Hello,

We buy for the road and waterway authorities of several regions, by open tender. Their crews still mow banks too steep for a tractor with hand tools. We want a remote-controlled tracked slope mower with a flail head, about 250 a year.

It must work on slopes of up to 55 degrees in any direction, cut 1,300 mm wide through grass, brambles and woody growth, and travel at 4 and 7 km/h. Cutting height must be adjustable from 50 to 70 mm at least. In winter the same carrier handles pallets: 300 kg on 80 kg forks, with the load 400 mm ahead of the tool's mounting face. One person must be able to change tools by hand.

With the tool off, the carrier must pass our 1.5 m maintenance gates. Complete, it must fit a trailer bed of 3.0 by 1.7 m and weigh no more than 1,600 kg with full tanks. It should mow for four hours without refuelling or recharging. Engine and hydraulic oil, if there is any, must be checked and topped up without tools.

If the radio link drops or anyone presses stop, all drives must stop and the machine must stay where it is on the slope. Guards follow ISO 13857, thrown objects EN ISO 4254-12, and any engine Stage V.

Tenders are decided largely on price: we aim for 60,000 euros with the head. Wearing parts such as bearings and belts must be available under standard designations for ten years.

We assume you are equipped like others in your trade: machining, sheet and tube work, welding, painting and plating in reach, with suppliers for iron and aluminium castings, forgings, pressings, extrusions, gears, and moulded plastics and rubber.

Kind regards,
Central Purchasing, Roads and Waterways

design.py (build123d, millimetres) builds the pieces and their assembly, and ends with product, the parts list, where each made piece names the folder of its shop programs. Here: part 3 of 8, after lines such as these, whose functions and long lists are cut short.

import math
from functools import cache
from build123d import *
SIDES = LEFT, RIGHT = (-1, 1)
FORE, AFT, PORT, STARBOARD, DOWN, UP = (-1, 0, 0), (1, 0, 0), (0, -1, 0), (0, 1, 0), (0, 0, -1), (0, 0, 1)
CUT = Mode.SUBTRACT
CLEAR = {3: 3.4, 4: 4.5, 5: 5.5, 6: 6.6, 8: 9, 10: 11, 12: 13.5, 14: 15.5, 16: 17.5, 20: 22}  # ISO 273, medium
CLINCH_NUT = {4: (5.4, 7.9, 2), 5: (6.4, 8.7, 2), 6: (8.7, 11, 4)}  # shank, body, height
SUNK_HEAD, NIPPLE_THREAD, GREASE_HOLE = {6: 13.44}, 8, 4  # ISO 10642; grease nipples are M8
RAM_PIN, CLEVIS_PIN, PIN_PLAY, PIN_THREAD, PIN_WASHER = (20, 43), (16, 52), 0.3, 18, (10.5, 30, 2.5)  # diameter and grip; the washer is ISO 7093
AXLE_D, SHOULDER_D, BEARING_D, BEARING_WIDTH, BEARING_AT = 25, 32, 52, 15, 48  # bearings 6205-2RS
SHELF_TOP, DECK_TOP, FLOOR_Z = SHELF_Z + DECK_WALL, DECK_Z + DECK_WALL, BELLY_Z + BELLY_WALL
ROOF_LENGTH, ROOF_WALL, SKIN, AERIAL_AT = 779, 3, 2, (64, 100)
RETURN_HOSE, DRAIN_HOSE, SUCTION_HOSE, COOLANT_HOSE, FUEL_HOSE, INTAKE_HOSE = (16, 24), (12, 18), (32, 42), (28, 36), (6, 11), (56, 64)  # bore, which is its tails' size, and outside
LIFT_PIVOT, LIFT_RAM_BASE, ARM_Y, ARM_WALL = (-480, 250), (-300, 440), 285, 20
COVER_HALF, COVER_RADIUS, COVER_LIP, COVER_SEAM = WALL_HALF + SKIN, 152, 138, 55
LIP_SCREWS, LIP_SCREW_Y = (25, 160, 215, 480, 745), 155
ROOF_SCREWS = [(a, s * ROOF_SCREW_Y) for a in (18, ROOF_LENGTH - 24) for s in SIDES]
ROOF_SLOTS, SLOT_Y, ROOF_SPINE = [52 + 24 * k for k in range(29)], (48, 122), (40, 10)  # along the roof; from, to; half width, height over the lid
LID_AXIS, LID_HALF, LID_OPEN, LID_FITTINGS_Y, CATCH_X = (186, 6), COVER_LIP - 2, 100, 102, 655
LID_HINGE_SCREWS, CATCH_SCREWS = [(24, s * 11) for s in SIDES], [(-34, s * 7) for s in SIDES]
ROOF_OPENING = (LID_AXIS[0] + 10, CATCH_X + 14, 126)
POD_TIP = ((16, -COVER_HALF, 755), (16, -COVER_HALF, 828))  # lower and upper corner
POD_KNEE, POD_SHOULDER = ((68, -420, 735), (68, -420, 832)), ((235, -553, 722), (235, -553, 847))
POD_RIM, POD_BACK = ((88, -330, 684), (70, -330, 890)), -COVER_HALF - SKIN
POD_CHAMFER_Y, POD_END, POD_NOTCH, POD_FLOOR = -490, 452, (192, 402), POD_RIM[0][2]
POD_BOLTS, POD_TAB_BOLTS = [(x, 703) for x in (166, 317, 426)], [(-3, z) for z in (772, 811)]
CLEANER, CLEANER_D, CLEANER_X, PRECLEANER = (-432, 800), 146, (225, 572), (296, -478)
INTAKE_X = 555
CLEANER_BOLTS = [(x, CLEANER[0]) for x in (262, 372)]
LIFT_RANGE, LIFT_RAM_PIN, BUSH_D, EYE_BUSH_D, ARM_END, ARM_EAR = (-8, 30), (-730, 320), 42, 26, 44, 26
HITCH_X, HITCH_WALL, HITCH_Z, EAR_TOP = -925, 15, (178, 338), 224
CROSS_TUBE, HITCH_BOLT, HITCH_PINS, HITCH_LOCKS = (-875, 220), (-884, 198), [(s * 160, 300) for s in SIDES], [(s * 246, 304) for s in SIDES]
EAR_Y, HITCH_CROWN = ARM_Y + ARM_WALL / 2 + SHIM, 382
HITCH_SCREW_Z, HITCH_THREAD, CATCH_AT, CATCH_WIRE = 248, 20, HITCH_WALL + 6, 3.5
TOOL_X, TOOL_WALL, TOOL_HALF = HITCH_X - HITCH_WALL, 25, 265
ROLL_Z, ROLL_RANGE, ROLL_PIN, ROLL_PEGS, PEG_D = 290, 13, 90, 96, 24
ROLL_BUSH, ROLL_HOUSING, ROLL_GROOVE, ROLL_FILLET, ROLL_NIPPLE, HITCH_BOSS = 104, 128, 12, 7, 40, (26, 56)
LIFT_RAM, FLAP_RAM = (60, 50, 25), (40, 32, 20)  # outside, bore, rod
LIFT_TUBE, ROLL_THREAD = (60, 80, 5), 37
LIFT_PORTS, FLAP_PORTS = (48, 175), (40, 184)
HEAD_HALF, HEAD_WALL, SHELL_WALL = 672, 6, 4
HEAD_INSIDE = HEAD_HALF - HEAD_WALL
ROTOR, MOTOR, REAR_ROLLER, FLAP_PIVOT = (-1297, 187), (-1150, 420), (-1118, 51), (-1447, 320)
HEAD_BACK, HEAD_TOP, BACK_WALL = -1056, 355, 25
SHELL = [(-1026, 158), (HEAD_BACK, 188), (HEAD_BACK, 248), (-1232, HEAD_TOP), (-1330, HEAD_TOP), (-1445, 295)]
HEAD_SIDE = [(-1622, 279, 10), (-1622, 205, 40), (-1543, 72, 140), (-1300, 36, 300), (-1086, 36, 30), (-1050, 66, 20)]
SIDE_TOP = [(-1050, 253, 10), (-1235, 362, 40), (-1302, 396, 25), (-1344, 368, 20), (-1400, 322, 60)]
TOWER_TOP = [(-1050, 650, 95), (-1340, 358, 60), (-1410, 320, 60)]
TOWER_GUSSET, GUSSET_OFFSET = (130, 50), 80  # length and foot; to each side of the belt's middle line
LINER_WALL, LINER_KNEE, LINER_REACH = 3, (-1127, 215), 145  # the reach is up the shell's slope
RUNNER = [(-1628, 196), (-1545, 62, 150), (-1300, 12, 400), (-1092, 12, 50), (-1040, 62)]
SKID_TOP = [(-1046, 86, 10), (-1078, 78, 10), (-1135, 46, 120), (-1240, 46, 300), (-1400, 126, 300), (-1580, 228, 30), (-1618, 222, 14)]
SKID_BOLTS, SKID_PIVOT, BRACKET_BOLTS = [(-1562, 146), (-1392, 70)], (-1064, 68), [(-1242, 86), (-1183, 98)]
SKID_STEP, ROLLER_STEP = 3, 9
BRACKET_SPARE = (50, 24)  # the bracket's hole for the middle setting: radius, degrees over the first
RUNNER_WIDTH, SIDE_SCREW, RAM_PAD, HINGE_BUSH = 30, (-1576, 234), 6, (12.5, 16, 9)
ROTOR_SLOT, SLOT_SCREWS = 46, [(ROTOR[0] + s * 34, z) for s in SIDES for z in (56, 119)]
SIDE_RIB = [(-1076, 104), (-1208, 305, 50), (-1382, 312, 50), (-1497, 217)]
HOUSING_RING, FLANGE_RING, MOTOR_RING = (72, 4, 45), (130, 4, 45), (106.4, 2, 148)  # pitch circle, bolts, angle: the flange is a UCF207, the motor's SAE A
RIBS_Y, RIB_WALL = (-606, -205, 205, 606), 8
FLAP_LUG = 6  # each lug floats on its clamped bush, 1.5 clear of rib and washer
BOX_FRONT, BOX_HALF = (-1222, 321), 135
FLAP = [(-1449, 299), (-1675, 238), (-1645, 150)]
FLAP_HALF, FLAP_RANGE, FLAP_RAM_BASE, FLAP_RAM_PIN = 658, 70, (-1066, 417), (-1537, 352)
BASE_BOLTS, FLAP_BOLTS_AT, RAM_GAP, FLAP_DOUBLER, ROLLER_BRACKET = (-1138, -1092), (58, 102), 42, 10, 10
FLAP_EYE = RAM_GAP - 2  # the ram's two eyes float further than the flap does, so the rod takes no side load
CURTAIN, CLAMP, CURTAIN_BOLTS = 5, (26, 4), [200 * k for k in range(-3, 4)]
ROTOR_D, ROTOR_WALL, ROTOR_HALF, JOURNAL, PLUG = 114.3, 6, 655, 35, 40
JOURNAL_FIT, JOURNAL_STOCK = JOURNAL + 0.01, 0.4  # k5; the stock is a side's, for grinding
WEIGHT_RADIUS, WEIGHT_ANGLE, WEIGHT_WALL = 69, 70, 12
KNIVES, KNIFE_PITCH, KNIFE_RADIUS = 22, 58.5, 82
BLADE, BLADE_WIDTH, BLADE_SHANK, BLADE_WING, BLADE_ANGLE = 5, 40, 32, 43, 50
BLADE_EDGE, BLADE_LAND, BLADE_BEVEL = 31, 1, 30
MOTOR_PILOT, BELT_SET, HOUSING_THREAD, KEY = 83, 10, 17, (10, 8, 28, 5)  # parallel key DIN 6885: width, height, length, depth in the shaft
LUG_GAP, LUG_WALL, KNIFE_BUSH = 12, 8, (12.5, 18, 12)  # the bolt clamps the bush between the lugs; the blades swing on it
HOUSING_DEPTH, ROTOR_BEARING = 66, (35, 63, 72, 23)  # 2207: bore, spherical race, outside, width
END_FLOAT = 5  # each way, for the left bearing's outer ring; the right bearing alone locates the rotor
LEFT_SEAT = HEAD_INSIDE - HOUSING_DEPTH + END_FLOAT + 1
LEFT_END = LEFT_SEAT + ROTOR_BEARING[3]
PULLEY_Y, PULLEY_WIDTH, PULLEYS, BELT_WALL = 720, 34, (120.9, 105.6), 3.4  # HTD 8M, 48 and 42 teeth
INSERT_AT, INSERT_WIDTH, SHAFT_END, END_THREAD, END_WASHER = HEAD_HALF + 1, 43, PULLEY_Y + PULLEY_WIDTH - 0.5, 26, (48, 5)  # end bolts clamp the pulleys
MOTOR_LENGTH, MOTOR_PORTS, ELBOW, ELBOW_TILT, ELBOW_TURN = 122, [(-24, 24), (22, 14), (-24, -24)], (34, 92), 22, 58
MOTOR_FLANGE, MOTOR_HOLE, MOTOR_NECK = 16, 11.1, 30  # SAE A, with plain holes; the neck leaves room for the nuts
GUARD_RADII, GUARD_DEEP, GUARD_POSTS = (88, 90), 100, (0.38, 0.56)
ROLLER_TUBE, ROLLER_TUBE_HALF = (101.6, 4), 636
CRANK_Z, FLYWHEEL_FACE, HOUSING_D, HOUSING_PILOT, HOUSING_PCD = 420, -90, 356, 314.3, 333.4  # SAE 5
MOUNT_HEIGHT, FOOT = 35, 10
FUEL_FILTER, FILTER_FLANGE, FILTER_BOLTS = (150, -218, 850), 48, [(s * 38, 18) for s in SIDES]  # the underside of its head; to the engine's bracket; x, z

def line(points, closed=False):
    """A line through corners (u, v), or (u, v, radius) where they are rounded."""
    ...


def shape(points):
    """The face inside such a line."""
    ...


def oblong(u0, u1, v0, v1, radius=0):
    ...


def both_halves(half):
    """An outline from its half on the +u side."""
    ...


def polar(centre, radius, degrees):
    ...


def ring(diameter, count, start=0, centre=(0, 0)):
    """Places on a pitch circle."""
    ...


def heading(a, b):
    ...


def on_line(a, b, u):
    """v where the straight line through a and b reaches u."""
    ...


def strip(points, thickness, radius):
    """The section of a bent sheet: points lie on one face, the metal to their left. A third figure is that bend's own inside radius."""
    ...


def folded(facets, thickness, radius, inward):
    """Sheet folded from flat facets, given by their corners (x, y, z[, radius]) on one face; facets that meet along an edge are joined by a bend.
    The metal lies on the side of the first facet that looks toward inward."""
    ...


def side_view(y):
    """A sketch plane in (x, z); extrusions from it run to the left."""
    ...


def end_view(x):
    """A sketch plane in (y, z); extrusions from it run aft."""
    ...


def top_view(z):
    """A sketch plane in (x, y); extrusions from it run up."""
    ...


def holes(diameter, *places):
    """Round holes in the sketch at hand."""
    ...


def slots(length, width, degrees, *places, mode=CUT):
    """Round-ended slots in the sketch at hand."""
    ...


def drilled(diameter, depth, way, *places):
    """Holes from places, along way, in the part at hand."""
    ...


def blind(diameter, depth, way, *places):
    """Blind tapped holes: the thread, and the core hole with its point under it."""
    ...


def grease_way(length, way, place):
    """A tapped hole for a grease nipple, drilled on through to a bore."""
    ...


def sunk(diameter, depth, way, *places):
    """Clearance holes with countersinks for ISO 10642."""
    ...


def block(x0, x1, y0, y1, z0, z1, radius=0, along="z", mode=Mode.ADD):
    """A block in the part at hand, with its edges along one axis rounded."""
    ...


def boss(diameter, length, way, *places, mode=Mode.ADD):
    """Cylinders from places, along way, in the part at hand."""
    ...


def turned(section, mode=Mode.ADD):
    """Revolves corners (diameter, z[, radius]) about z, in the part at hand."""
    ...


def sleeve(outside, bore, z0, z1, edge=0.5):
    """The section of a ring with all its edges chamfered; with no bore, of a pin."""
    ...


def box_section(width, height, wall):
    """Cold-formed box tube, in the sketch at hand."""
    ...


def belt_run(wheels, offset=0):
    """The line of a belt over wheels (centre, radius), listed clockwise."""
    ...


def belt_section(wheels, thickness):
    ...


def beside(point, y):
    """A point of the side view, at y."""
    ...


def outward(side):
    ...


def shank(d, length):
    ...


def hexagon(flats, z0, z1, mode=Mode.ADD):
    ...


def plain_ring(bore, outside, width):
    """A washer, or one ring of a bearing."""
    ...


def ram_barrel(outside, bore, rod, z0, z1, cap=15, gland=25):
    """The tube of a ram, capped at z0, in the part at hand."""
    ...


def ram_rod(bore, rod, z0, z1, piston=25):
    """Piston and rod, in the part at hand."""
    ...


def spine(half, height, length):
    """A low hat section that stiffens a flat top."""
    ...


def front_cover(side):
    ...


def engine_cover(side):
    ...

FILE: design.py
@cache
def make_right_front_cover():
    return front_cover(RIGHT)


@cache
def make_left_engine_cover():
    return engine_cover(LEFT)


@cache
def make_right_engine_cover():
    return engine_cover(RIGHT)


def lid_hinge_screws(way):
    """Ahead of the lid's axis (-1), or behind it (1)."""
    return [(LID_AXIS[0] + way * u, s * LID_FITTINGS_Y + v) for s in SIDES for u, v in LID_HINGE_SCREWS]


def catch_screws():
    return [(CATCH_X + u, s * LID_FITTINGS_Y + v) for s in SIDES for u, v in CATCH_SCREWS]


def roof_slots(start, end):
    """The vents between two places along the roof, in the sketch at hand; they are shorter beside a hinge, a catch or the aerial."""
    for a in ROOF_SLOTS:
        for s in SIDES:
            taken = abs(a - LID_AXIS[0]) < 48 or -50 < a - CATCH_X < 22 or (s == RIGHT and abs(a - AERIAL_AT[0]) < 30)
            inner, outer = SLOT_Y[0], LID_FITTINGS_Y - 28 if taken else SLOT_Y[1]
            if start < a < end:
                slots(outer - inner, 9, 90, (a, s * (inner + outer) / 2))


@cache
def make_roof():
    half, (front, rear, opening) = COVER_HALF - COVER_RADIUS - 2, ROOF_OPENING
    with BuildPart() as roof:
        with BuildSketch(top_view(-SKIN - ROOF_WALL)):
            add(shape(oblong(3, ROOF_LENGTH - 5, -half, half, 4)))
            add(shape(oblong(front, rear, -opening, opening, 8)), mode=CUT)
            roof_slots(0, front - 16)
            roof_slots(rear + 16, ROOF_LENGTH)
            holes(CLINCH_NUT[6][0], *[(a, s * LIP_SCREW_Y) for a in LIP_SCREWS for s in SIDES])
            holes(CLEAR[6], *ROOF_SCREWS)
            holes(CLEAR[5], *lid_hinge_screws(-1))
            holes(12.5, AERIAL_AT)
        extrude(amount=ROOF_WALL)
    return roof.part


@cache
def make_roof_lid():
    """Lies on the roof between the covers' lips, and opens without a tool for the engine's service."""
    front = LID_AXIS[0] + 3
    with BuildPart() as lid:
        with BuildSketch(top_view(-SKIN)):
            add(shape(oblong(front, ROOF_LENGTH - 5, -LID_HALF, LID_HALF, 4)))
            roof_slots(front + 16, ROOF_LENGTH)
            holes(14, *ROOF_SCREWS[2:])
            holes(CLEAR[5], *lid_hinge_screws(1))
            holes(CLEAR[4], *catch_screws())
            for s in SIDES:
                add(Pos(CATCH_X, s * LID_FITTINGS_Y) * shape(oblong(-27, 9, -8, 8, 2)), mode=CUT)
        extrude(amount=SKIN)
    return lid.part


@cache
def make_roof_spine():
    return spine(ROOF_SPINE[0], ROOF_SPINE[1] + SKIN, LID_AXIS[0] - 14)


@cache
def make_lid_spine():
    return spine(*ROOF_SPINE, ROOF_LENGTH - LID_AXIS[0] - 20)


def lid_hinge(way, foot):
    """One plate of a torque hinge, tapped from below, in the part at hand; the origin lies on the roof's frame, under the axis."""
    block(way * 7, way * 38, -20, 20, foot, foot + 8, 4)
    drilled(5, 7, UP, *[(way * u, v, foot) for u, v in LID_HINGE_SCREWS])


@cache
def make_roof_leaf():
    with BuildPart() as leaf:
        lid_hinge(-1, -SKIN)
        for s in SIDES:
            block(-12, 0, s * 10.1, s * 20, 1, 6)
            boss(11, 9.9, outward(s), (0, s * 10.1, LID_AXIS[1]))
        boss(6, 22, STARBOARD, (0, -11, LID_AXIS[1]))
    return leaf.part


@cache
def make_lid_wing():
    with BuildPart() as wing:
        lid_hinge(1, 0)
        block(0, 12, -10, 10, 3, 8)
        boss(11, 20, STARBOARD, (0, -10, LID_AXIS[1]))
        drilled(6.05, 20, STARBOARD, (0, -10, LID_AXIS[1]))
    return wing.part


@cache
def make_lid_catch():
    """The plate of a quarter-turn catch; it covers the hole that its cam goes in by."""
    with BuildPart() as plate:
        block(-42, 14, -13, 13, 0, 6, 6)
        drilled(10.1, 6, UP, (0, 0, 0))
        drilled(4, 5, UP, *[(*p, 0) for p in CATCH_SCREWS])
    return plate.part

@cache
def make_catch_knob():
    """Its cam turns under the roof."""
    under = -SKIN - ROOF_WALL
    with BuildPart() as knob:
        turned([(0, under), (10, under), (10, 6), (22, 6), (22, 8), (0, 8)])
        block(-16, 16, -3, 3, 7, 15, 2.5)
        block(-7, 24, -7, 7, under - 3, under, 5)
    return knob.part


# ---------------------------------------------------------------- Air cleaner and its pod


def pod_edge(upper, x=None, y=None):
    """A point, by its x or its y, on the fold where the cheek's chamfer meets the pod's top or floor."""
    a, b, c = (Vector(p[upper]) for p in (POD_KNEE, POD_SHOULDER, POD_RIM))
    way = (b - a).cross(c - a).cross(Vector(UP))
    return tuple(c + way * ((x - c.X) / way.X if y is None else (y - c.Y) / way.Y))


@cache
def make_pod():
    (x0, y0, z1), (_, _, z2) = POD_SHOULDER
    (_, back, z0), (_, _, z3) = POD_RIM
    between = lambda xa, a, b: [(xa, *a), (POD_END, *a), (POD_END, *b), (xa, *b)]
    corner = pod_edge(False, y=POD_CHAMFER_Y)
    facets = [between(x0, (y0, z1), (y0, z2)), [(x0, y0, z1), (POD_END, y0, z1), (POD_END, POD_CHAMFER_Y, z0), corner],
              [corner, (POD_END, POD_CHAMFER_Y, z0), (POD_END, POD_BACK, z0), pod_edge(False, y=POD_BACK)],
              *([(x - 26, POD_BACK, z0), (x + 26, POD_BACK, z0), (x + 26, POD_BACK, z0 + 34, 6), (x - 26, POD_BACK, z0 + 34, 6)] for x, _ in POD_BOLTS),
              between(POD_NOTCH[1], (y0, z2), (POD_CHAMFER_Y, z3)), between(POD_NOTCH[1], (POD_CHAMFER_Y, z3), (back, z3))]
    with BuildPart() as pod:
        add(folded(facets, SKIN, 2, PORT))
        drilled(CLEAR[6], SKIN, PORT, *[beside(p, -COVER_HALF) for p in POD_BOLTS])
        drilled(CLEAR[8], SKIN, DOWN, *[(*p, z0) for p in CLEANER_BOLTS])
    return pod.part


@cache
def make_pod_cheek():
    (knee, shoulder), x = (Vector(p[1]) for p in (POD_KNEE, POD_SHOULDER)), POD_NOTCH[0]
    notch, top = tuple(knee + (shoulder - knee) * ((x - knee.X) / (shoulder.X - knee.X))), pod_edge(True, x=x)
    facets = [[*POD_KNEE, *POD_SHOULDER[::-1]], [POD_KNEE[0], POD_SHOULDER[0], pod_edge(False, y=POD_CHAMFER_Y), POD_RIM[0]],
              [POD_KNEE[1], notch, top, POD_RIM[1]], [POD_RIM[1], top, (x, *POD_RIM[1][1:])]]
    with BuildPart() as cheek:
        add(folded(facets, SKIN, 2, PORT))
    return cheek.part


@cache
def make_pod_nose():
    low, high = POD_TIP
    facets = [[*POD_TIP, *POD_KNEE[::-1]], *([tuple(Vector(t) + (Vector(k) - Vector(t)) * 0.1), k, r] for t, k, r in zip(POD_TIP, POD_KNEE, POD_RIM)),
              [low, high, (-16, *high[1:], 8), (-16, *low[1:], 8)]]
    with BuildPart() as nose:
        add(folded(facets, SKIN, 2, FORE))
        drilled(CLEAR[6], SKIN, PORT, *[beside(p, -COVER_HALF) for p in POD_TAB_BOLTS])
    return nose.part


@cache
def make_air_cleaner():
    """Bought with its bands and its cyclone pre-cleaner."""
    (y, z), (x0, x1) = CLEANER, CLEANER_X
    with BuildPart() as cleaner:
        boss(CLEANER_D, x1 - x0 - 8, AFT, (x0, y, z))
        boss(CLEANER_D + 8, 14, AFT, (462, y, z), (x1 - 22, y, z))
        boss(CLEANER_D - 20, 8, AFT, (x1 - 8, y, z))
        for x, _ in CLEANER_BOLTS:
            block(x - 16, x + 16, y - 30, y + 30, POD_FLOOR, z - 50, 6)
        drilled(8, 16, UP, *[(*p, POD_FLOOR) for p in CLEANER_BOLTS])
        boss(INTAKE_HOSE[0], 142, STARBOARD, (INTAKE_X, y, z))
        for height, across in ((850, 160), (930, 204)):
            with BuildSketch(top_view(height)):
                with Locations(PRECLEANER):
                    RegularPolygon(across / 2, 6)
        loft()
        add(Pos(*PRECLEANER) * Solid.revolve(Plane.XZ * shape([(0, 930), (88, 930), (88, 934), (44, 954, 120), (0, 954)]), 360, Axis.Z))
        for height in range(866, 916, 12):
            block(PRECLEANER[0] - 34, PRECLEANER[0] + 34, PRECLEANER[1] - 120, PRECLEANER[1] - 64, height, height + 6, mode=CUT)
    return cleaner.part


# ---------------------------------------------------------------- Lift and hitch


def swung(point, centre, degrees):
    """A point ahead of a transverse pivot, raised by an angle."""
    return polar(centre, math.dist(centre, point), heading(centre, point) - degrees)


def ram_lengths(base, pin, pivot, span):
    """Between a ram's eyes: as drawn, shortest and longest."""
    return [math.dist(base, swung(pin, pivot, a)) for a in (0, span[1], span[0])]


def lift_lengths():
    return ram_lengths(LIFT_RAM_BASE, LIFT_RAM_PIN, LIFT_PIVOT, LIFT_RANGE)


def flap_lengths():
    return ram_lengths(FLAP_RAM_BASE, FLAP_RAM_PIN, FLAP_PIVOT, (0, FLAP_RANGE))


@cache
def make_lift_arm():
    (x, z), ear = LIFT_PIVOT, LIFT_RAM_PIN[1] + ARM_EAR
    with BuildPart() as arm:
        with BuildSketch(side_view(ARM_WALL / 2)):
            add(shape([(HITCH_X, 174), (-780, 174, 200), (x + ARM_END, z - ARM_END - 4, ARM_END), (x + ARM_END, z + ARM_END, ARM_END), (-660, 300, 60),
                       (-700, ear, ARM_EAR), (-758, ear, ARM_EAR), (-785, 264, 40), (HITCH_X, 264)]))
            holes(BUSH_D, LIFT_PIVOT)
            holes(EYE_BUSH_D, LIFT_RAM_PIN)
            holes(16, HITCH_BOLT)
        extrude(amount=ARM_WALL)
        blind(10, HITCH_THREAD, AFT, (HITCH_X, 0, HITCH_SCREW_Z))
        for place, way, length in arm_nipples():
            grease_way(length, way, place)
    return arm.part


def arm_nipples():
    """Mouth, way in and length of the arm's two grease ways."""
    return [((LIFT_PIVOT[0] + ARM_END, 0, LIFT_PIVOT[1]), FORE, ARM_END - BUSH_D / 2 + 3), ((LIFT_RAM_PIN[0], 0, LIFT_RAM_PIN[1] + ARM_EAR), DOWN, ARM_EAR - EYE_BUSH_D / 2 + 3)]


@cache
def make_lift_tube():
    with BuildPart() as tube:
        with BuildSketch(top_view(ARM_WALL / 2 - ARM_Y)):
            box_section(*LIFT_TUBE)
        extrude(amount=2 * ARM_Y - ARM_WALL)
    return tube.part


@cache
def make_lift_gusset():
    with BuildPart() as gusset:
        with BuildSketch(top_view(-4)):
            add(shape([(0, 0), (100, 0), (100, -8), (8, -44), (0, -44)]))
        extrude(amount=8)
    return gusset.part


def arm_bush(outside, pin):
    """Pressed in with its grease hole under the nipple."""
    with BuildPart() as bush:
        turned(sleeve(outside + 0.04, pin + 0.05, 0, ARM_WALL))
        drilled(GREASE_HOLE, outside, AFT, (0, 0, ARM_WALL / 2))
    return bush.part


@cache
def make_lift_bush():
    return arm_bush(BUSH_D, 35)


@cache
def make_eye_bush():
    return arm_bush(EYE_BUSH_D, RAM_PIN[0])


def pivot_sleeve(diameter, bolt, length):
    """Piloted in its boss and clamped by a bolt; z = 0 lies under its head."""
    with BuildPart() as part:
        turned([(CLEAR[bolt] - 1, -length), (diameter - 1.05, -length), (diameter - 0.05, 0.5 - length), (diameter - 0.05, 0), (diameter + 20, 0),
                (diameter + 20, 5), (diameter + 18, 6), (CLEAR[bolt] - 1, 6)])
    return part.part


@cache
def make_lift_pivot():
    return pivot_sleeve(35, 20, 14 + ARM_WALL + 1)


@cache
def make_ram_pivot():
    return pivot_sleeve(25, 16, 14 + 30)


def eye(z, outside, bore, width):
    """A ram's eye about y, in the part at hand."""
    boss(outside, width, STARBOARD, (0, -width / 2, z))
    drilled(bore, width, STARBOARD, (0, -width / 2, z))


def clevis(z, gap, bore, width, throat):
    """A ram's fork about y, in the part at hand."""
    block(-20, 20, -width / 2, width / 2, z - throat - 14, z + 20, 14, "y")
    block(-21, 21, -gap / 2, gap / 2, z - throat, z + 21, mode=CUT)
    drilled(bore, width, STARBOARD, (0, -width / 2, z))


@cache
def make_lift_barrel():
    _, shortest, longest = lift_lengths()
    with BuildPart() as barrel:
        ram_barrel(*LIFT_RAM, 30, 95 + longest - shortest + 60, gland=85)
        block(-16, 16, -14.5, 14.5, 14, 32)
        eye(0, 50, 25, 29)
        for z in LIFT_PORTS:
            block(27, 46, -9, 9, z - 10, z + 10, 3, "x")
            boss(16, 34, UP, (37, 0, z))
        drilled(LIFT_RAM[1], 25 + longest - shortest, UP, (0, 0, 45))
    return barrel.part


@cache
def make_lift_rod():
    length, shortest, _ = lift_lengths()
    with BuildPart() as rod:
        ram_rod(*LIFT_RAM[1:], 45 + length - shortest, length - 70)
        clevis(length, ARM_WALL + 1, *RAM_PIN, 62)
    return rod.part


@cache
def make_hitch_plate():
    (low, high), edge = HITCH_Z, EAR_Y + HITCH_WALL
    with BuildPart() as plate:
        with BuildSketch(end_view(TOOL_X)):
            add(shape(both_halves([(edge, low), (edge, 258, 6), (ARM_Y - 8, 276, 10), (ARM_Y - 8, high, 14), (110, high, 60), (50, HITCH_CROWN, 50)])))
            holes(31, *HITCH_PINS)
            holes(CLEAR[10], *[(s * ARM_Y, HITCH_SCREW_Z) for s in SIDES])
            holes(CLEAR[16], *HITCH_LOCKS)
            holes(ROLL_HOUSING + 6, (0, ROLL_Z))
        extrude(amount=HITCH_WALL)
    return plate.part


@cache
def make_hitch_ear():
    with BuildPart() as ear:
        with BuildSketch(side_view(HITCH_WALL / 2)):
            add(shape([(HITCH_X, HITCH_Z[0]), (-826, HITCH_Z[0], 10), (-826, EAR_TOP, 10), (HITCH_X, EAR_TOP)]))
            holes(CLEAR[16], HITCH_BOLT)
        extrude(amount=HITCH_WALL)
    return ear.part


@cache
def make_hitch_boss():
    with BuildPart() as bar:
        boss(*HITCH_BOSS, UP, (0, 0, 0))
    return bar.part


@cache
def make_locking_lever():
    with BuildPart() as lever:
        turned([(0, 0), (30, 0), (30, 14), (34, 16), (30, 42), (0, 42)])
        block(-8, 8, 0, 92, 26, 40, 7)
        shank(16, HITCH_WALL + TOOL_WALL)
    return lever.part


@cache
def make_tool_plate():
    with BuildPart() as plate:
        with BuildSketch(end_view(TOOL_X - TOOL_WALL)):
            add(shape(both_halves([(TOOL_HALF + 6, 192, 24), (TOOL_HALF + 6, 334, 24), (110, 340, 60), (50, HITCH_CROWN, 50)])))
            holes(24.2, *HITCH_PINS)
            holes(16, *HITCH_LOCKS)
            holes(ROLL_HOUSING + 0.3, (0, ROLL_Z))
            for s in SIDES:
                add(shape(oblong(*sorted((s * 140, s * 225)), 214, 268, 16)), mode=CUT)
        extrude(amount=TOOL_WALL)
    return plate.part


@cache
def hitch_pin_blank():
    with BuildPart() as pin:
        turned([(0, -TOOL_WALL - 6), (22, -TOOL_WALL - 6), (24, -TOOL_WALL - 5), (24, 0), (30, 0), (30, CATCH_AT + 7), (20, CATCH_AT + 19), (0, CATCH_AT + 19)])
    return pin.part


@cache
def make_hitch_pin():
    with BuildPart() as pin:
        add(hitch_pin_blank())
        drilled(CATCH_WIRE + 0.5, 30, AFT, (-15, 0, CATCH_AT))
    return pin.part


@cache
def make_safety_catch():
    """An R-clip: it keeps the tool on if the locking levers come loose."""
    with BuildPart() as cotter:
        with BuildSketch(end_view(-24)):
            Circle(CATCH_WIRE / 2)
        sweep(path=line([(-24, 0), (44, 0, 7), (44, 17, 7), (16, 10.5, 4), (0, 18.5, 12), (-16, 10.5, 4), (-26, 18)]))
    return cotter.part


def roll_length():
    """From the bush's flange on the head to the back of the roll housing."""
    return HITCH_X - (HEAD_BACK + BACK_WALL + 4)


@cache
def make_roll_housing():
    with BuildPart() as housing:
        turned(sleeve(ROLL_HOUSING, ROLL_BUSH, 0, roll_length(), 1))
        grease_way(ROLL_HOUSING / 2, FORE, (ROLL_HOUSING / 2, 0, ROLL_NIPPLE))
    return housing.part


@cache
def make_roll_bush():
    """Its flange takes the head's thrust, and is chamfered to clear the pin's weld."""
    bore, seat, flange, end = ROLL_PIN + 0.1, ROLL_BUSH + 0.08, ROLL_HOUSING + 2, roll_length() - 2
    with BuildPart() as bush:
        turned([(bore + 2 * (ROLL_FILLET + 1), -4), (flange, -4), (flange, 0), (seat, 0), (seat, end - 1), (seat - 2, end), (bore + 1, end), (bore, end - 0.5), (bore, ROLL_FILLET - 3)])
        drilled(GREASE_HOLE, ROLL_BUSH, AFT, (0, 0, ROLL_NIPPLE))
    return bush.part


@cache
def make_roll_disc():
    """Its slots stop the head's roll."""
    with BuildPart() as disc:
        with BuildSketch():
            add(shape(both_halves([(112, -76, 14), (134, 0, 100), (100, 72, 100), (0, 116, 90)])))
            holes(ROLL_HOUSING + 0.3, (0, 0))
            for start in (0, 180):
                SlotArc(Edge.make_circle(ROLL_PEGS, start_angle=start - ROLL_RANGE + 0.2, end_angle=start + ROLL_RANGE - 0.2), PEG_D + 0.6, mode=CUT)
        extrude(amount=12)
    return disc.part


@cache
def make_roll_pin():
    """Unstepped, and welded on both faces of the hitch back: in the groove that its chamfer leaves, and by a fillet under the bush. A track that pushes one skid
    against a stump at peak torque gives 99 MPa in it, 74 in the welds and 56 at the bush's edges; a blow of 30 kN on the skid gives 284 MPa"""
    end = 4 + roll_length() + 0.3
    with BuildPart() as pin:
        turned([(0, -BACK_WALL), (ROLL_PIN - 2 * ROLL_GROOVE, -BACK_WALL), (ROLL_PIN, ROLL_GROOVE - BACK_WALL), (ROLL_PIN, end - 1), (ROLL_PIN - 2, end), (0, end)])
        blind(20, ROLL_THREAD, DOWN, (0, 0, end))
    return pin.part


@cache
def make_roll_washer():
    with BuildPart() as washer:
        with BuildSketch():
            Circle(ROLL_HOUSING / 2 - 6)
            holes(CLEAR[20], (0, 0))
        extrude(amount=8)
    return washer.part


@cache
def make_roll_peg():
    with BuildPart() as peg:
        turned([(15, 0), (PEG_D - 1, 0), (PEG_D, 0.5), (PEG_D, 16.5), (38, 16.5), (38, 20.5), (37, 21), (15, 21)])
    return peg.part


# ---------------------------------------------------------------- Flail head


def along(a, b, distance=0, off=0):
    """The plane on a straight of a side view, a distance from a toward b and off to its right; x runs along it."""
    way = (Vector(beside(b, 0)) - Vector(beside(a, 0))).normalized()
    normal = Vector(STARBOARD).cross(way)
    return Plane(Vector(beside(a, 0)) + way * distance + normal * off, way, normal)


def bracket_spare():
    return polar(BRACKET_BOLTS[0], BRACKET_SPARE[0], heading(*BRACKET_BOLTS) + BRACKET_SPARE[1])


def head_side_holes():
    """The roller is drawn in its highest setting; the other two holes lower it, away from the knives."""
    pivot, bolt = BRACKET_BOLTS
    holes(CLEAR[10], *SKID_BOLTS, SKID_PIVOT)
    holes(CLEAR[10], pivot, bolt, swung(bracket_spare(), pivot, ROLLER_STEP), swung(bolt, pivot, 2 * ROLLER_STEP))
    holes(10.5, (-1521, 275), (-1074, 222))


@cache
def make_left_head_side():
    with BuildPart() as side:
        with BuildSketch(side_view(HEAD_WALL / 2)):
            add(shape(HEAD_SIDE + SIDE_TOP))
            head_side_holes()
            holes(CLEAR[12], *ring(*HOUSING_RING, ROTOR))
            holes(18, (-1300, 372), ROTOR)
            holes(8, SIDE_SCREW)
        extrude(amount=HEAD_WALL)
    return side.part


def belt_posts():
    return [tuple(r + (m - r) * share for r, m in zip(ROTOR, MOTOR)) for share in GUARD_POSTS]


@cache
def make_right_head_side():
    """Rises to shut the belt guard's back and to carry the motor, which slides to tension the belt; the rotor's shaft goes in through the slot"""
    with BuildPart() as side:
        with BuildSketch(side_view(HEAD_WALL / 2)):
            add(shape(HEAD_SIDE + TOWER_TOP))
            head_side_holes()
            holes(CLEAR[12], *ring(*FLANGE_RING, ROTOR))
            slots(CLEAR[10] + BELT_SET, CLEAR[10], heading(ROTOR, MOTOR), *ring(*MOTOR_RING, MOTOR))
            slots(MOTOR_PILOT + BELT_SET, MOTOR_PILOT, heading(ROTOR, MOTOR), MOTOR)
            holes(6, *belt_posts())
            slots(400, ROTOR_SLOT, 90, (ROTOR[0], ROTOR[1] + ROTOR_SLOT / 2 - 200))
        extrude(amount=HEAD_WALL)
        sunk(6, HEAD_WALL, PORT, *[beside(p, HEAD_WALL / 2) for p in SLOT_SCREWS])
    return side.part


@cache
def make_slot_cover():
    """Shuts the shaft's slot on the knives' side, up to the shaft, and ties its edges together; behind it the slot drains the belt guard"""
    (x, z), waist, ear, (low, high) = ROTOR, ROTOR_SLOT / 2 + 7, SLOT_SCREWS[-1][0] - ROTOR[0] + 9, (p[1] for p in SLOT_SCREWS[:2])
    half = [(ear, low - 14, 6), (ear, low + 9, 6), (waist, low + 9, 3), (waist, high - 9, 3), (ear, high - 9, 6), (ear, high + 9, 6), (waist, high + 9, 3), (waist, z, 2)]
    with BuildPart() as cover:
        with BuildSketch(side_view(HEAD_WALL / 2)):
            add(Pos(x, 0) * shape(both_halves(half)))
            holes(ROTOR_SLOT, ROTOR)
            holes(6, *SLOT_SCREWS)
        extrude(amount=HEAD_WALL)
    return cover.part


@cache
def make_tower_gusset():
    """Holds the motor square against the belt's pull."""
    length, foot = TOWER_GUSSET
    with BuildPart() as gusset:
        with BuildSketch(end_view(-HEAD_WALL / 2)):
            add(shape([(0, 0), (0, length), (-8, length), (-foot, 8), (-foot, 0)]))
        extrude(amount=HEAD_WALL)
    return gusset.part


def tower_gusset_places():
    """They lean with the belt: the front one stands on the shell's top, the rear one on its slope."""
    lean, places = heading(ROTOR, MOTOR), []
    way = Vector(beside(polar((0, 0), 1, lean), 0))
    for turn, seat in ((90, along(*SHELL[3:5])), (-90, along(*SHELL[2:4]))):
        start = Vector(beside(polar(MOTOR, GUSSET_OFFSET, lean + turn), HEAD_INSIDE))
        height = (start - seat.origin).dot(seat.z_dir) - HEAD_WALL / 2 * way.cross(seat.z_dir).length
        places.append(Pos(start - way * height / way.dot(seat.z_dir)) * Rot(0, 90 - lean, 0))
    return places


@cache
def make_head_shell():
    lip = along(SHELL[0], SHELL[1], 15)
    with BuildPart() as shell:
        with BuildSketch(side_view(HEAD_INSIDE)):
            add(strip(SHELL, SHELL_WALL, 8))
        extrude(amount=2 * HEAD_INSIDE)
        drilled(CLEAR[8], SHELL_WALL, -lip.z_dir, *[lip.from_local_coords((0, y)) for y in CURTAIN_BOLTS])
    return shell.part


@cache
def make_shell_liner():
    """Shuts the shell's rear corner into a box against twist, level with the hitch back's lower edge; the sides' rear holes vent and drain it"""
    top = along(*SHELL[2:4], LINER_REACH, -SHELL_WALL).origin
    with BuildPart() as liner:
        with BuildSketch(side_view(HEAD_INSIDE)):
            add(strip([(HEAD_BACK - SHELL_WALL, LINER_KNEE[1]), LINER_KNEE, (top.X, top.Z)], LINER_WALL, 8))
        extrude(amount=2 * HEAD_INSIDE)
    return liner.part


@cache
def make_side_rib():
    with BuildPart() as rib:
        with BuildSketch(side_view(0)):
            add(strip(SIDE_RIB, HEAD_WALL, 0))
        extrude(amount=20)
    return rib.part


@cache
def make_shell_rib():
    """Stiffens the shell and carries the flap's hinge."""
    x, z = FLAP_PIVOT
    with BuildPart() as rib:
        with BuildSketch(side_view(RIB_WALL / 2)):
            add(shape([(x - 15, z - 15, 14), (x + 17, on_line(*SHELL[4:], x + 17)), SHELL[4], (-1260, HEAD_TOP), (-1275, HEAD_TOP + 12, 20), (-1335, HEAD_TOP + 14, 60), (-1405, 336, 40), (x - 15, z + 15, 14)]))
            holes(12, FLAP_PIVOT)
        extrude(amount=RIB_WALL)
    return rib.part


def on_slope(x):
    return x, on_line(*SHELL[2:4], x)


@cache
def make_hitch_back():
    with BuildPart() as plate:
        with BuildSketch(end_view(HEAD_BACK)):
            add(shape(both_halves([(BOX_HALF, 212, 8), (BOX_HALF, HEAD_TOP + 2, 8)])))
            holes(ROLL_PIN + 0.2, (0, ROLL_Z))
            holes(14, *[(s * ROLL_PEGS, ROLL_Z) for s in SIDES])
        extrude(amount=BACK_WALL)
    return plate.part


@cache
def make_box_top():
    with BuildPart() as top:
        with BuildSketch(top_view(on_slope(BOX_FRONT[0])[1])):
            add(shape([(BOX_FRONT[0], -BOX_FRONT[1]), (HEAD_BACK, -BOX_HALF), (HEAD_BACK, BOX_HALF), BOX_FRONT]))
            holes(CLEAR[10], *[(x, s * 44) for x in BASE_BOLTS for s in SIDES])
        extrude(amount=HEAD_WALL)
    return top.part


@cache
def make_ram_pad():
    with BuildPart() as pad:
        with BuildSketch(top_view(box_face() - RAM_PAD)):
            add(shape(oblong(BOX_FRONT[0] + 20, BASE_BOLTS[1] + 22, -75, 75, 6)))
            holes(CLEAR[10], *[(x, s * 44) for x in BASE_BOLTS for s in SIDES])
        extrude(amount=RAM_PAD)
    return pad.part


def box_corner():
    return (HEAD_BACK - 5, BOX_HALF - 2), (BOX_FRONT[0] + 10, BOX_FRONT[1] - 19)


@cache
def make_box_cheek():
    """Stands askew on the shell's slope; x runs forward from its rear edge."""
    rear, front = box_corner()
    lean = HEAD_WALL / 2 * math.sin(math.radians(heading(rear, front)))
    top, length = on_slope(BOX_FRONT[0])[1], math.dist(rear, front)
    with BuildPart() as cheek:
        with BuildSketch(side_view(HEAD_WALL / 2)):
            add(shape([(0, on_slope(rear[0] - lean)[1]), (length, on_slope(front[0] - lean)[1]), (length, top), (0, top)]))
        extrude(amount=HEAD_WALL)
    return cheek.part


def ram_bracket(side, foot, pin, bolts):
    """An angle whose foot lies on z = 0 from foot[0] to foot[1], with its ear beside a ram's eye."""
    y, (x, z), way = side * RAM_GAP / 2, pin, math.copysign(1, pin[0] - sum(foot) / 2)
    rear, fore = foot[:: int(way)]
    with BuildPart() as bracket:
        add(folded([[(rear, y, 0), (fore, y, 0), (fore, side * 58, 0, 6), (rear, side * 58, 0, 6)],
                    [(rear, y, 0), (fore, y, 0), (fore, y, 22), (x + way * 22, y, z - 8, 16), (x + way * 12, y, z + 22, 16), (x - way * 14, y, z + 18, 20), (rear, y, 16)]], 5, 6, UP))
        drilled(CLEAR[10], 5, UP, *[(b, side * 44, 0) for b in bolts])
        drilled(16.2, 5, outward(side), (x, y, z))
    return bracket.part


def box_face():
    return on_slope(BOX_FRONT[0])[1] + HEAD_WALL + RAM_PAD


def base_bracket(side):
    return ram_bracket(side, (BASE_BOLTS[0] - 14, BASE_BOLTS[1] + 16), (FLAP_RAM_BASE[0], FLAP_RAM_BASE[1] - box_face()), BASE_BOLTS)


def flap_bracket(side):
    pin = along(*FLAP[:2]).to_local_coords(Vector(beside(FLAP_RAM_PIN, 0)))
    return ram_bracket(side, (FLAP_BOLTS_AT[0] - 15, FLAP_BOLTS_AT[1] + 15), (pin.X, pin.Z), FLAP_BOLTS_AT)


@cache
def make_left_ram_bracket():
    return base_bracket(LEFT)


@cache
def make_right_ram_bracket():
    return base_bracket(RIGHT)


@cache
def make_left_flap_bracket():
    return flap_bracket(RIGHT)  # the flap's own y runs to the left


@cache
def make_right_flap_bracket():
    return flap_bracket(LEFT)


@cache
def make_flap_barrel():
    _, shortest, longest = flap_lengths()
    with BuildPart() as barrel:
        ram_barrel(*FLAP_RAM, 26, 272, cap=272 - 50 - (longest - shortest) - 26)
        block(-11, 11, -12.5, 12.5, 10, 28)
        eye(0, 34, 16.1, FLAP_EYE)
        for z in (FLAP_PORTS[0], 250):
            block(17, 37, -9, 9, z, z + 18, 4, "x")
        boss(12, 250 - FLAP_PORTS[1], DOWN, (28, 0, 250))
        drilled(FLAP_RAM[1], 25 + longest - shortest, DOWN, (0, 0, 272 - 25))
    return barrel.part


@cache
def make_flap_rod():
    length = flap_lengths()[0]
    with BuildPart() as rod:
        ram_rod(*FLAP_RAM[1:], 272 - 50, length - 10)
        eye(length, 34, 16.1, FLAP_EYE)
    return rod.part


@cache
def make_flap():
    top, lip = along(*FLAP[:2]), along(FLAP[1], FLAP[2], 74)
    with BuildPart() as flap:
        with BuildSketch(side_view(FLAP_HALF)):
            add(strip(FLAP, SHELL_WALL, 8))
        extrude(amount=2 * FLAP_HALF)
        drilled(CLEAR[10], SHELL_WALL, -top.z_dir, *[top.from_local_coords((u, s * 44)) for u in FLAP_BOLTS_AT for s in SIDES])
        drilled(CLEAR[8], SHELL_WALL, -lip.z_dir, *[lip.from_local_coords((0, y)) for y in CURTAIN_BOLTS])
    return flap.part


@cache
def make_flap_doubler():
    """Under the ram's brackets, from hinge to hinge"""
    with BuildPart() as plate:
        with BuildSketch(top_view(-SHELL_WALL - FLAP_DOUBLER)):
            add(shape(oblong(FLAP_BOLTS_AT[0] - 22, FLAP_BOLTS_AT[1] + 22, RIBS_Y[1] - 15, RIBS_Y[2] + 15, 10)))
            holes(10, *[(u, s * 44) for u in FLAP_BOLTS_AT for s in SIDES])
        extrude(amount=FLAP_DOUBLER)
    return plate.part


@cache
def make_flap_cheek():
    with BuildPart() as cheek:
        with BuildSketch(side_view(SHELL_WALL / 2)):
            add(shape([(-1540, on_line(*FLAP[:2], -1540)), (*FLAP[1], 12), (*FLAP[2], 3), (-1612, 160, 10)]))
        extrude(amount=SHELL_WALL)
    return cheek.part


@cache
def make_flap_lug():
    x, z = FLAP_PIVOT
    with BuildPart() as lug:
        with BuildSketch(side_view(FLAP_LUG / 2)):
            add(shape([(-1512, on_line(*FLAP[:2], -1512)), FLAP[0], (x + 17, z - 12, 10), (x + 17, z + 17, 16), (x - 12, z + 17, 16), (-1512, on_line(*FLAP[:2], -1512) + 6)]))
            holes(HINGE_BUSH[1] + 0.3, FLAP_PIVOT)
        extrude(amount=FLAP_LUG)
    return lug.part


def curtain(length):
    """x runs along it from its bolts."""
    with BuildPart() as sheet:
        with BuildSketch():
            add(shape(oblong(-CLAMP[0] / 2, length, -FLAP_HALF + 6, FLAP_HALF - 6, 3)))
            holes(CLEAR[8], *[(0, y) for y in CURTAIN_BOLTS])
        extrude(amount=CURTAIN)
    return sheet.part


@cache
def make_curtain():
    return curtain(128)


@cache
def make_clamp_strip():
    with BuildPart() as bar:
        with BuildSketch():
            RectangleRounded(CLAMP[0], 2 * FLAP_HALF - 12, 3)
            holes(CLEAR[8], *[(0, y) for y in CURTAIN_BOLTS])
        extrude(amount=CLAMP[1])
    return bar.part


@cache
def make_skid():
    """Swings down about its rear bolt to three settings."""
    with BuildPart() as skid:
        with BuildSketch(side_view(HEAD_WALL / 2)):
            add(shape([*RUNNER, *SKID_TOP]))
            holes(CLEAR[10], SKID_PIVOT)
            holes(CLEAR[10], *[swung(bolt, SKID_PIVOT, k * SKID_STEP) for bolt in SKID_BOLTS for k in range(3)])
        extrude(amount=HEAD_WALL)
    return skid.part


@cache
def make_skid_runner():
    with BuildPart() as runner:
        with BuildSketch(side_view(RUNNER_WIDTH / 2)):
            add(strip(RUNNER[::-1], HEAD_WALL, 0))
        extrude(amount=RUNNER_WIDTH)
    return runner.part


@cache
def make_roller_bracket():
    x, z = REAR_ROLLER
    with BuildPart() as bracket:
        with BuildSketch(side_view(ROLLER_BRACKET / 2)):
            add(shape([(-1258, 70, 14), (-1160, 60, 40), (x - 26, z - 28, 24), (x + 28, z - 28, 26), (x + 28, z + 30, 26), (-1198, 137, 16), (-1258, 99, 14)]))
            holes(10, *BRACKET_BOLTS, bracket_spare())
            holes(20.2, REAR_ROLLER)
        extrude(amount=ROLLER_BRACKET)
    return bracket.part


@cache
def make_roller_pin():
    """z = 0 lies on the bracket's inner face."""
    with BuildPart() as pin:
        turned([(0, -5), (19, -5), (20, -4.5), (20, 0), (SHOULDER_D, 0), (SHOULDER_D, 11), (AXLE_D + 0.01, 11), (AXLE_D + 0.01, 28), (AXLE_D - 2, 29), (0, 29)])
    return pin.part


@cache
def make_roller_tube():
    with BuildPart() as tube:
        with BuildSketch(top_view(-ROLLER_TUBE_HALF)):
            Circle(ROLLER_TUBE[0] / 2)
            holes(ROLLER_TUBE[0] - 2 * ROLLER_TUBE[1], (0, 0))
        extrude(amount=2 * ROLLER_TUBE_HALF)
    return tube.part


@cache
def make_roller_end():
    """z = 0 lies on the tube's end."""
    spigot, seat = ROLLER_TUBE[0] - 2 * ROLLER_TUBE[1] - 0.2, BEARING_D - 0.02
    with BuildPart() as end:
        turned([(40, -12), (spigot - 2, -12), (spigot, -11), (spigot, 0), (ROLLER_TUBE[0], 0), (ROLLER_TUBE[0], 8), (ROLLER_TUBE[0] - 12, 14),
                (seat + 2, 14), (seat, 13), (seat, -6), (40, -6)])
    return end.part


# ---------------------------------------------------------------- Rotor and its drive


@cache
def make_rotor_tube():
    with BuildPart() as tube:
        with BuildSketch(top_view(-ROTOR_HALF)):
            Circle(ROTOR_D / 2)
            holes(ROTOR_D - 2 * ROTOR_WALL, (0, 0))
        extrude(amount=2 * ROTOR_HALF)
    return tube.part


def rotor_stub(face, shoulder, end, stock):
    """A plug in the tube, with its journal, in the part at hand; z counts from the rotor's middle.
    The journal keeps stock a side until the rotor is welded and straightened; then both are ground in line."""
    plug, journal = ROTOR_D - 2 * ROTOR_WALL - 0.2, JOURNAL_FIT + 2 * stock
    turned([(0, face - PLUG), (plug - 2, face - PLUG), (plug, face - PLUG + 1), (plug, face), (44, face), (44, shoulder), (journal, shoulder),
            (journal, end - 1 - stock), (JOURNAL - 2, end), (0, end)])


@cache
def make_left_stub(stock=0):
    """An end bolt clamps the bearing's inner ring against its shoulder."""
    with BuildPart() as stub:
        rotor_stub(LEFT_SEAT - 2 * END_FLOAT - 4, LEFT_SEAT, LEFT_END - 0.5, stock)
        blind(10, END_THREAD, DOWN, (0, 0, LEFT_END - 0.5))
    return stub.part

@cache
def make_drive_stub(stock=0):
    with BuildPart() as stub:
        rotor_stub(ROTOR_HALF - 8, INSERT_AT, SHAFT_END, stock)
        blind(10, END_THREAD, DOWN, (0, 0, SHAFT_END))
        with BuildSketch(end_view(JOURNAL / 2 - KEY[3])):
            slots(KEY[2], KEY[0], 90, (0, PULLEY_Y + PULLEY_WIDTH / 2), mode=Mode.ADD)
        extrude(amount=6, mode=CUT)
    return stub.part


@cache
def make_balance_weight():
    """A pair at each end of the rotor, drawn opposite so that they cancel. On the balancing machine each pair is closed up toward the light side,
    for up to 10 kg mm, until the rotor with its knives runs within grade G6.3, and is welded there"""
    with BuildPart() as weight:
        with BuildSketch(top_view(-WEIGHT_WALL / 2)):
            Circle(WEIGHT_RADIUS)
            holes(ROTOR_D, (0, 0))
            add(shape([(0, 0), *(polar((0, 0), 2 * WEIGHT_RADIUS, s * WEIGHT_ANGLE / 2) for s in SIDES)]), mode=Mode.INTERSECT)
        extrude(amount=WEIGHT_WALL)
    return weight.part


@cache
def make_rotor_key():
    with BuildPart() as key:
        with BuildSketch(end_view(JOURNAL / 2 - KEY[3])):
            SlotOverall(KEY[2], KEY[0], rotation=90)
        extrude(amount=KEY[1])
    return key.part


@cache
def make_knife_lug():
    """x runs out from the rotor's axis."""
    with BuildPart() as lug:
        with BuildSketch(top_view(-LUG_WALL / 2)):
            add(shape([(40, -30), (KNIFE_RADIUS + 17, -14, 14), (KNIFE_RADIUS + 17, 14, 14), (40, 30)]))
            holes(ROTOR_D, (0, 0))
            holes(12.5, (KNIFE_RADIUS, 0))
        extrude(amount=LUG_WALL)
    return lug.part


def blade_shank():
    """The plane of a blade's back, at its pivot; the wing lies on z = 0 from x = 0."""
    return Plane.XY.rotated((0, BLADE_ANGLE, 0)) * Pos(-BLADE_SHANK, 0)


@cache
def blade_blank():
    shank_plane, half = Plane(blade_shank()), BLADE_WIDTH / 2
    corners = [(*shank_plane.from_local_coords((-19, s * half)), 18) for s in SIDES]
    with BuildPart() as blank:
        add(folded([[(0, -half, 0), (BLADE_WING, -half, 0, 2), (BLADE_WING, half, 0, 2), (0, half, 0)], [(0, half, 0), (0, -half, 0), *corners]], BLADE, 12, UP))
        drilled(KNIFE_BUSH[1] + 0.5, BLADE, shank_plane.z_dir, shank_plane.origin)
    return blank.part


@cache
def make_knife_blade():
    with BuildPart() as blade:
        add(blade_blank())
        with BuildSketch(end_view(BLADE_WING - BLADE_EDGE)):
            for s in SIDES:
                add(shape([(s * BLADE_WIDTH / 2, BLADE_LAND), (s * BLADE_WIDTH / 2, BLADE), (s * (BLADE_WIDTH / 2 - (BLADE - BLADE_LAND) / math.tan(math.radians(BLADE_BEVEL))), BLADE)]))
        extrude(amount=BLADE_EDGE, mode=CUT)
    return blade.part


@cache
def make_bearing_housing():
    """Stands inside the rotor tube's end, which keeps grass and wire off it; z = 0 lies on the side plate. The outer ring slides in its greased G7 bore."""
    seat, floor = ROTOR_BEARING[2] + 0.03, HEAD_INSIDE - LEFT_END - END_FLOAT
    with BuildPart() as housing:
        turned([(8, 0), (93, 0), (95, 1), (95, HOUSING_DEPTH - 1), (93, HOUSING_DEPTH), (seat + 2, HOUSING_DEPTH), (seat, HOUSING_DEPTH - 1), (seat, floor),
                (56, floor), (56, 16), (8, 16)])
        blind(12, HOUSING_THREAD, UP, *[(*p, 0) for p in ring(*HOUSING_RING)])
    return housing.part


@cache
def make_rotor_inner_ring():
    """With its two rows of balls, which keep the outer ring on it."""
    bore, race, _, width = ROTOR_BEARING
    with BuildPart() as inner:
        add(plain_ring(bore, race, width))
        with Locations((0, 0, width / 2)):
            Sphere(race / 2 - 0.05, mode=Mode.INTERSECT)
    return inner.part


@cache
def make_rotor_outer_ring():
    bore, race, outside, width = ROTOR_BEARING
    with BuildPart() as outer:
        add(plain_ring(bore, outside, width))
        with Locations((0, 0, width / 2)):
            Sphere(race / 2, mode=CUT)
    return outer.part


@cache
def make_nipple_guard():
    with BuildPart() as guard:
        with BuildSketch():
            Circle(19)
            holes(26, (0, 0))
        extrude(amount=12)
    return guard.part


@cache
def make_grease_nipple():
    with BuildPart() as nipple:
        hexagon(9, 0, 4)
        turned([(0, 4), (5, 4), (5, 7), (6.5, 8.5), (4, 11), (0, 11)])
        shank(8, 6)
    return nipple.part


@cache
def make_flange_housing():
    with BuildPart() as housing:
        block(-58.5, 58.5, -58.5, 58.5, 0, 15, 13)
        turned([(0, 15), (96, 15), (90, 34), (0, 34)])
        drilled(54, 34, UP, (0, 0, 0))
        drilled(14, 15, UP, *[(*p, 0) for p in ring(*FLANGE_RING)])
    return housing.part


def pulley(diameter, bore, keyway, hub=0):
    """A timing pulley with flanges, drawn to its tooth tips."""
    with BuildPart() as wheel:
        turned([(bore, 0), (diameter + 8, 0), (diameter + 8, 1.5), (diameter, 1.5), (diameter, PULLEY_WIDTH - 1.5), (diameter + 8, PULLEY_WIDTH - 1.5), (diameter + 8, PULLEY_WIDTH),
                (diameter - 24, PULLEY_WIDTH), (diameter - 24, 26), (bore + 26, 26), (bore + 26, PULLEY_WIDTH), (bore, PULLEY_WIDTH)])
        if hub:
            turned([(bore, 0), (bore, -hub), (bore + 14, -hub), (bore + 14, 0)])
        block(0, bore / 2 + 3.3, -keyway / 2, keyway / 2, -hub, PULLEY_WIDTH, mode=CUT)
        teeth = round((diameter + 1.37) * math.pi / 8)
        drilled(5.2, PULLEY_WIDTH - 3, UP, *[(*p, 1.5) for p in ring(diameter - 1.4, teeth)])
    return wheel.part


@cache
def make_motor_pulley():
    return pulley(PULLEYS[0], 22, 6)


@cache
def make_rotor_pulley():
    return pulley(PULLEYS[1], JOURNAL, 10, PULLEY_Y - INSERT_AT - INSERT_WIDTH)


@cache
def make_pulley_washer():
    return plain_ring(CLEAR[10], *END_WASHER)


@cache
def make_rotor_belt():
    with BuildPart() as belt:
        extrude(side_view(PULLEY_Y + PULLEY_WIDTH - 2) * belt_section([(MOTOR, PULLEYS[0] / 2), (ROTOR, PULLEYS[1] / 2)], BELT_WALL), PULLEY_WIDTH - 4, dir=PORT)
    return belt.part


@cache
def make_rotor_motor():
    """A gear motor with a bearing nose; z = 0 is its flange, x runs aft and y down."""
    with BuildPart() as motor:
        with BuildSketch(top_view(-MOTOR_FLANGE)):
            SlotOverall(132, 50, rotation=-MOTOR_RING[2])
            Circle(50)
        extrude(amount=MOTOR_FLANGE)
        boss(76, MOTOR_NECK, DOWN, (0, 0, -MOTOR_FLANGE))
        block(-46, 46, -52, 56, -104, -MOTOR_FLANGE - MOTOR_NECK, 26)
        block(-42, 42, -48, 52, -MOTOR_LENGTH, -104, 18)
        boss(82.55, 6, UP, (0, 0, 0))
        boss(66, 44, UP, (0, 0, 6))
        drilled(20, 16, UP, *[(*p, -MOTOR_LENGTH) for p in MOTOR_PORTS])
        drilled(22.1, 130, DOWN, (0, 0, 50))
        drilled(MOTOR_HOLE, MOTOR_FLANGE, DOWN, *[(x, -z, 0) for x, z in ring(*MOTOR_RING)])
    return motor.part


def elbow_tip():
    return ELBOW[1] * math.cos(math.radians(ELBOW_TILT)), 0, ELBOW[0] + ELBOW[1] * math.sin(math.radians(ELBOW_TILT))


@cache
def make_hose_elbow():
    knee = Vector(0, 0, ELBOW[0])
    way = (Vector(elbow_tip()) - knee).normalized()
    with BuildPart() as elbow:
        shank(20, 14)
        hexagon(27, 0, 10)
        turned([(0, 10), (23, 10), (23, ELBOW[0] + 12, 8), (0, ELBOW[0] + 12)])
        boss(17, ELBOW[1] - 40, way, knee)
        boss(25, 14, way, knee + way * 26)
        boss(26, 42, way, knee + way * (ELBOW[1] - 42))
    return elbow.part


@cache
def make_motor_shaft():
    start, end = PULLEY_Y - HEAD_INSIDE, SHAFT_END - HEAD_INSIDE
    with BuildPart() as shaft:
        turned(sleeve(22, 0, -79.9, end))
        boss(32, 3, DOWN, (0, 0, start))
        drilled(10, END_THREAD, DOWN, (0, 0, end))
        block(8, 13.5, -3, 3, start + 3, start + PULLEY_WIDTH - 3)
    return shaft.part


def guard_wheels(less=0):
    return [(MOTOR, GUARD_RADII[0] - less), (ROTOR, GUARD_RADII[1] - less)]


@cache
def make_belt_guard():
    """A rolled rim, open at its seam until welded."""
    run = belt_run(guard_wheels(SKIN / 2)).edges()[1]
    with BuildPart() as rim:
        with BuildSketch(side_view(HEAD_HALF + GUARD_DEEP)):
            add(belt_section(guard_wheels(SKIN), SKIN))
            with Locations(run @ 0.5):
                Rectangle(0.6, 10, rotation=heading(tuple(run @ 0), tuple(run @ 1)), mode=CUT)
        extrude(amount=GUARD_DEEP)
    return rim.part


@cache
def make_belt_lid():
    with BuildPart() as lid:
        with BuildSketch(side_view(HEAD_HALF + GUARD_DEEP + SKIN)):
            add(-Face(belt_run(guard_wheels())))
            holes(CLEAR[6], *belt_posts())
        extrude(amount=SKIN)
    return lid.part


@cache
def make_belt_post():
    with BuildPart() as post:
        with BuildSketch():
            Circle(8)
            holes(10, (0, 0))
        extrude(amount=GUARD_DEEP)
    return post.part


# ---------------------------------------------------------------- Engine, pumps and cooling


def on_crank(x, centre=(0, CRANK_Z)):
    return x, *centre


def foot_z():
    return SHELF_TOP + MOUNT_HEIGHT


def filter_bolts():
    """On the face of the engine's bracket."""
    x, y, z = FUEL_FILTER
    return [(x + u, y + FILTER_FLANGE, z + v) for u, v in FILTER_BOLTS]
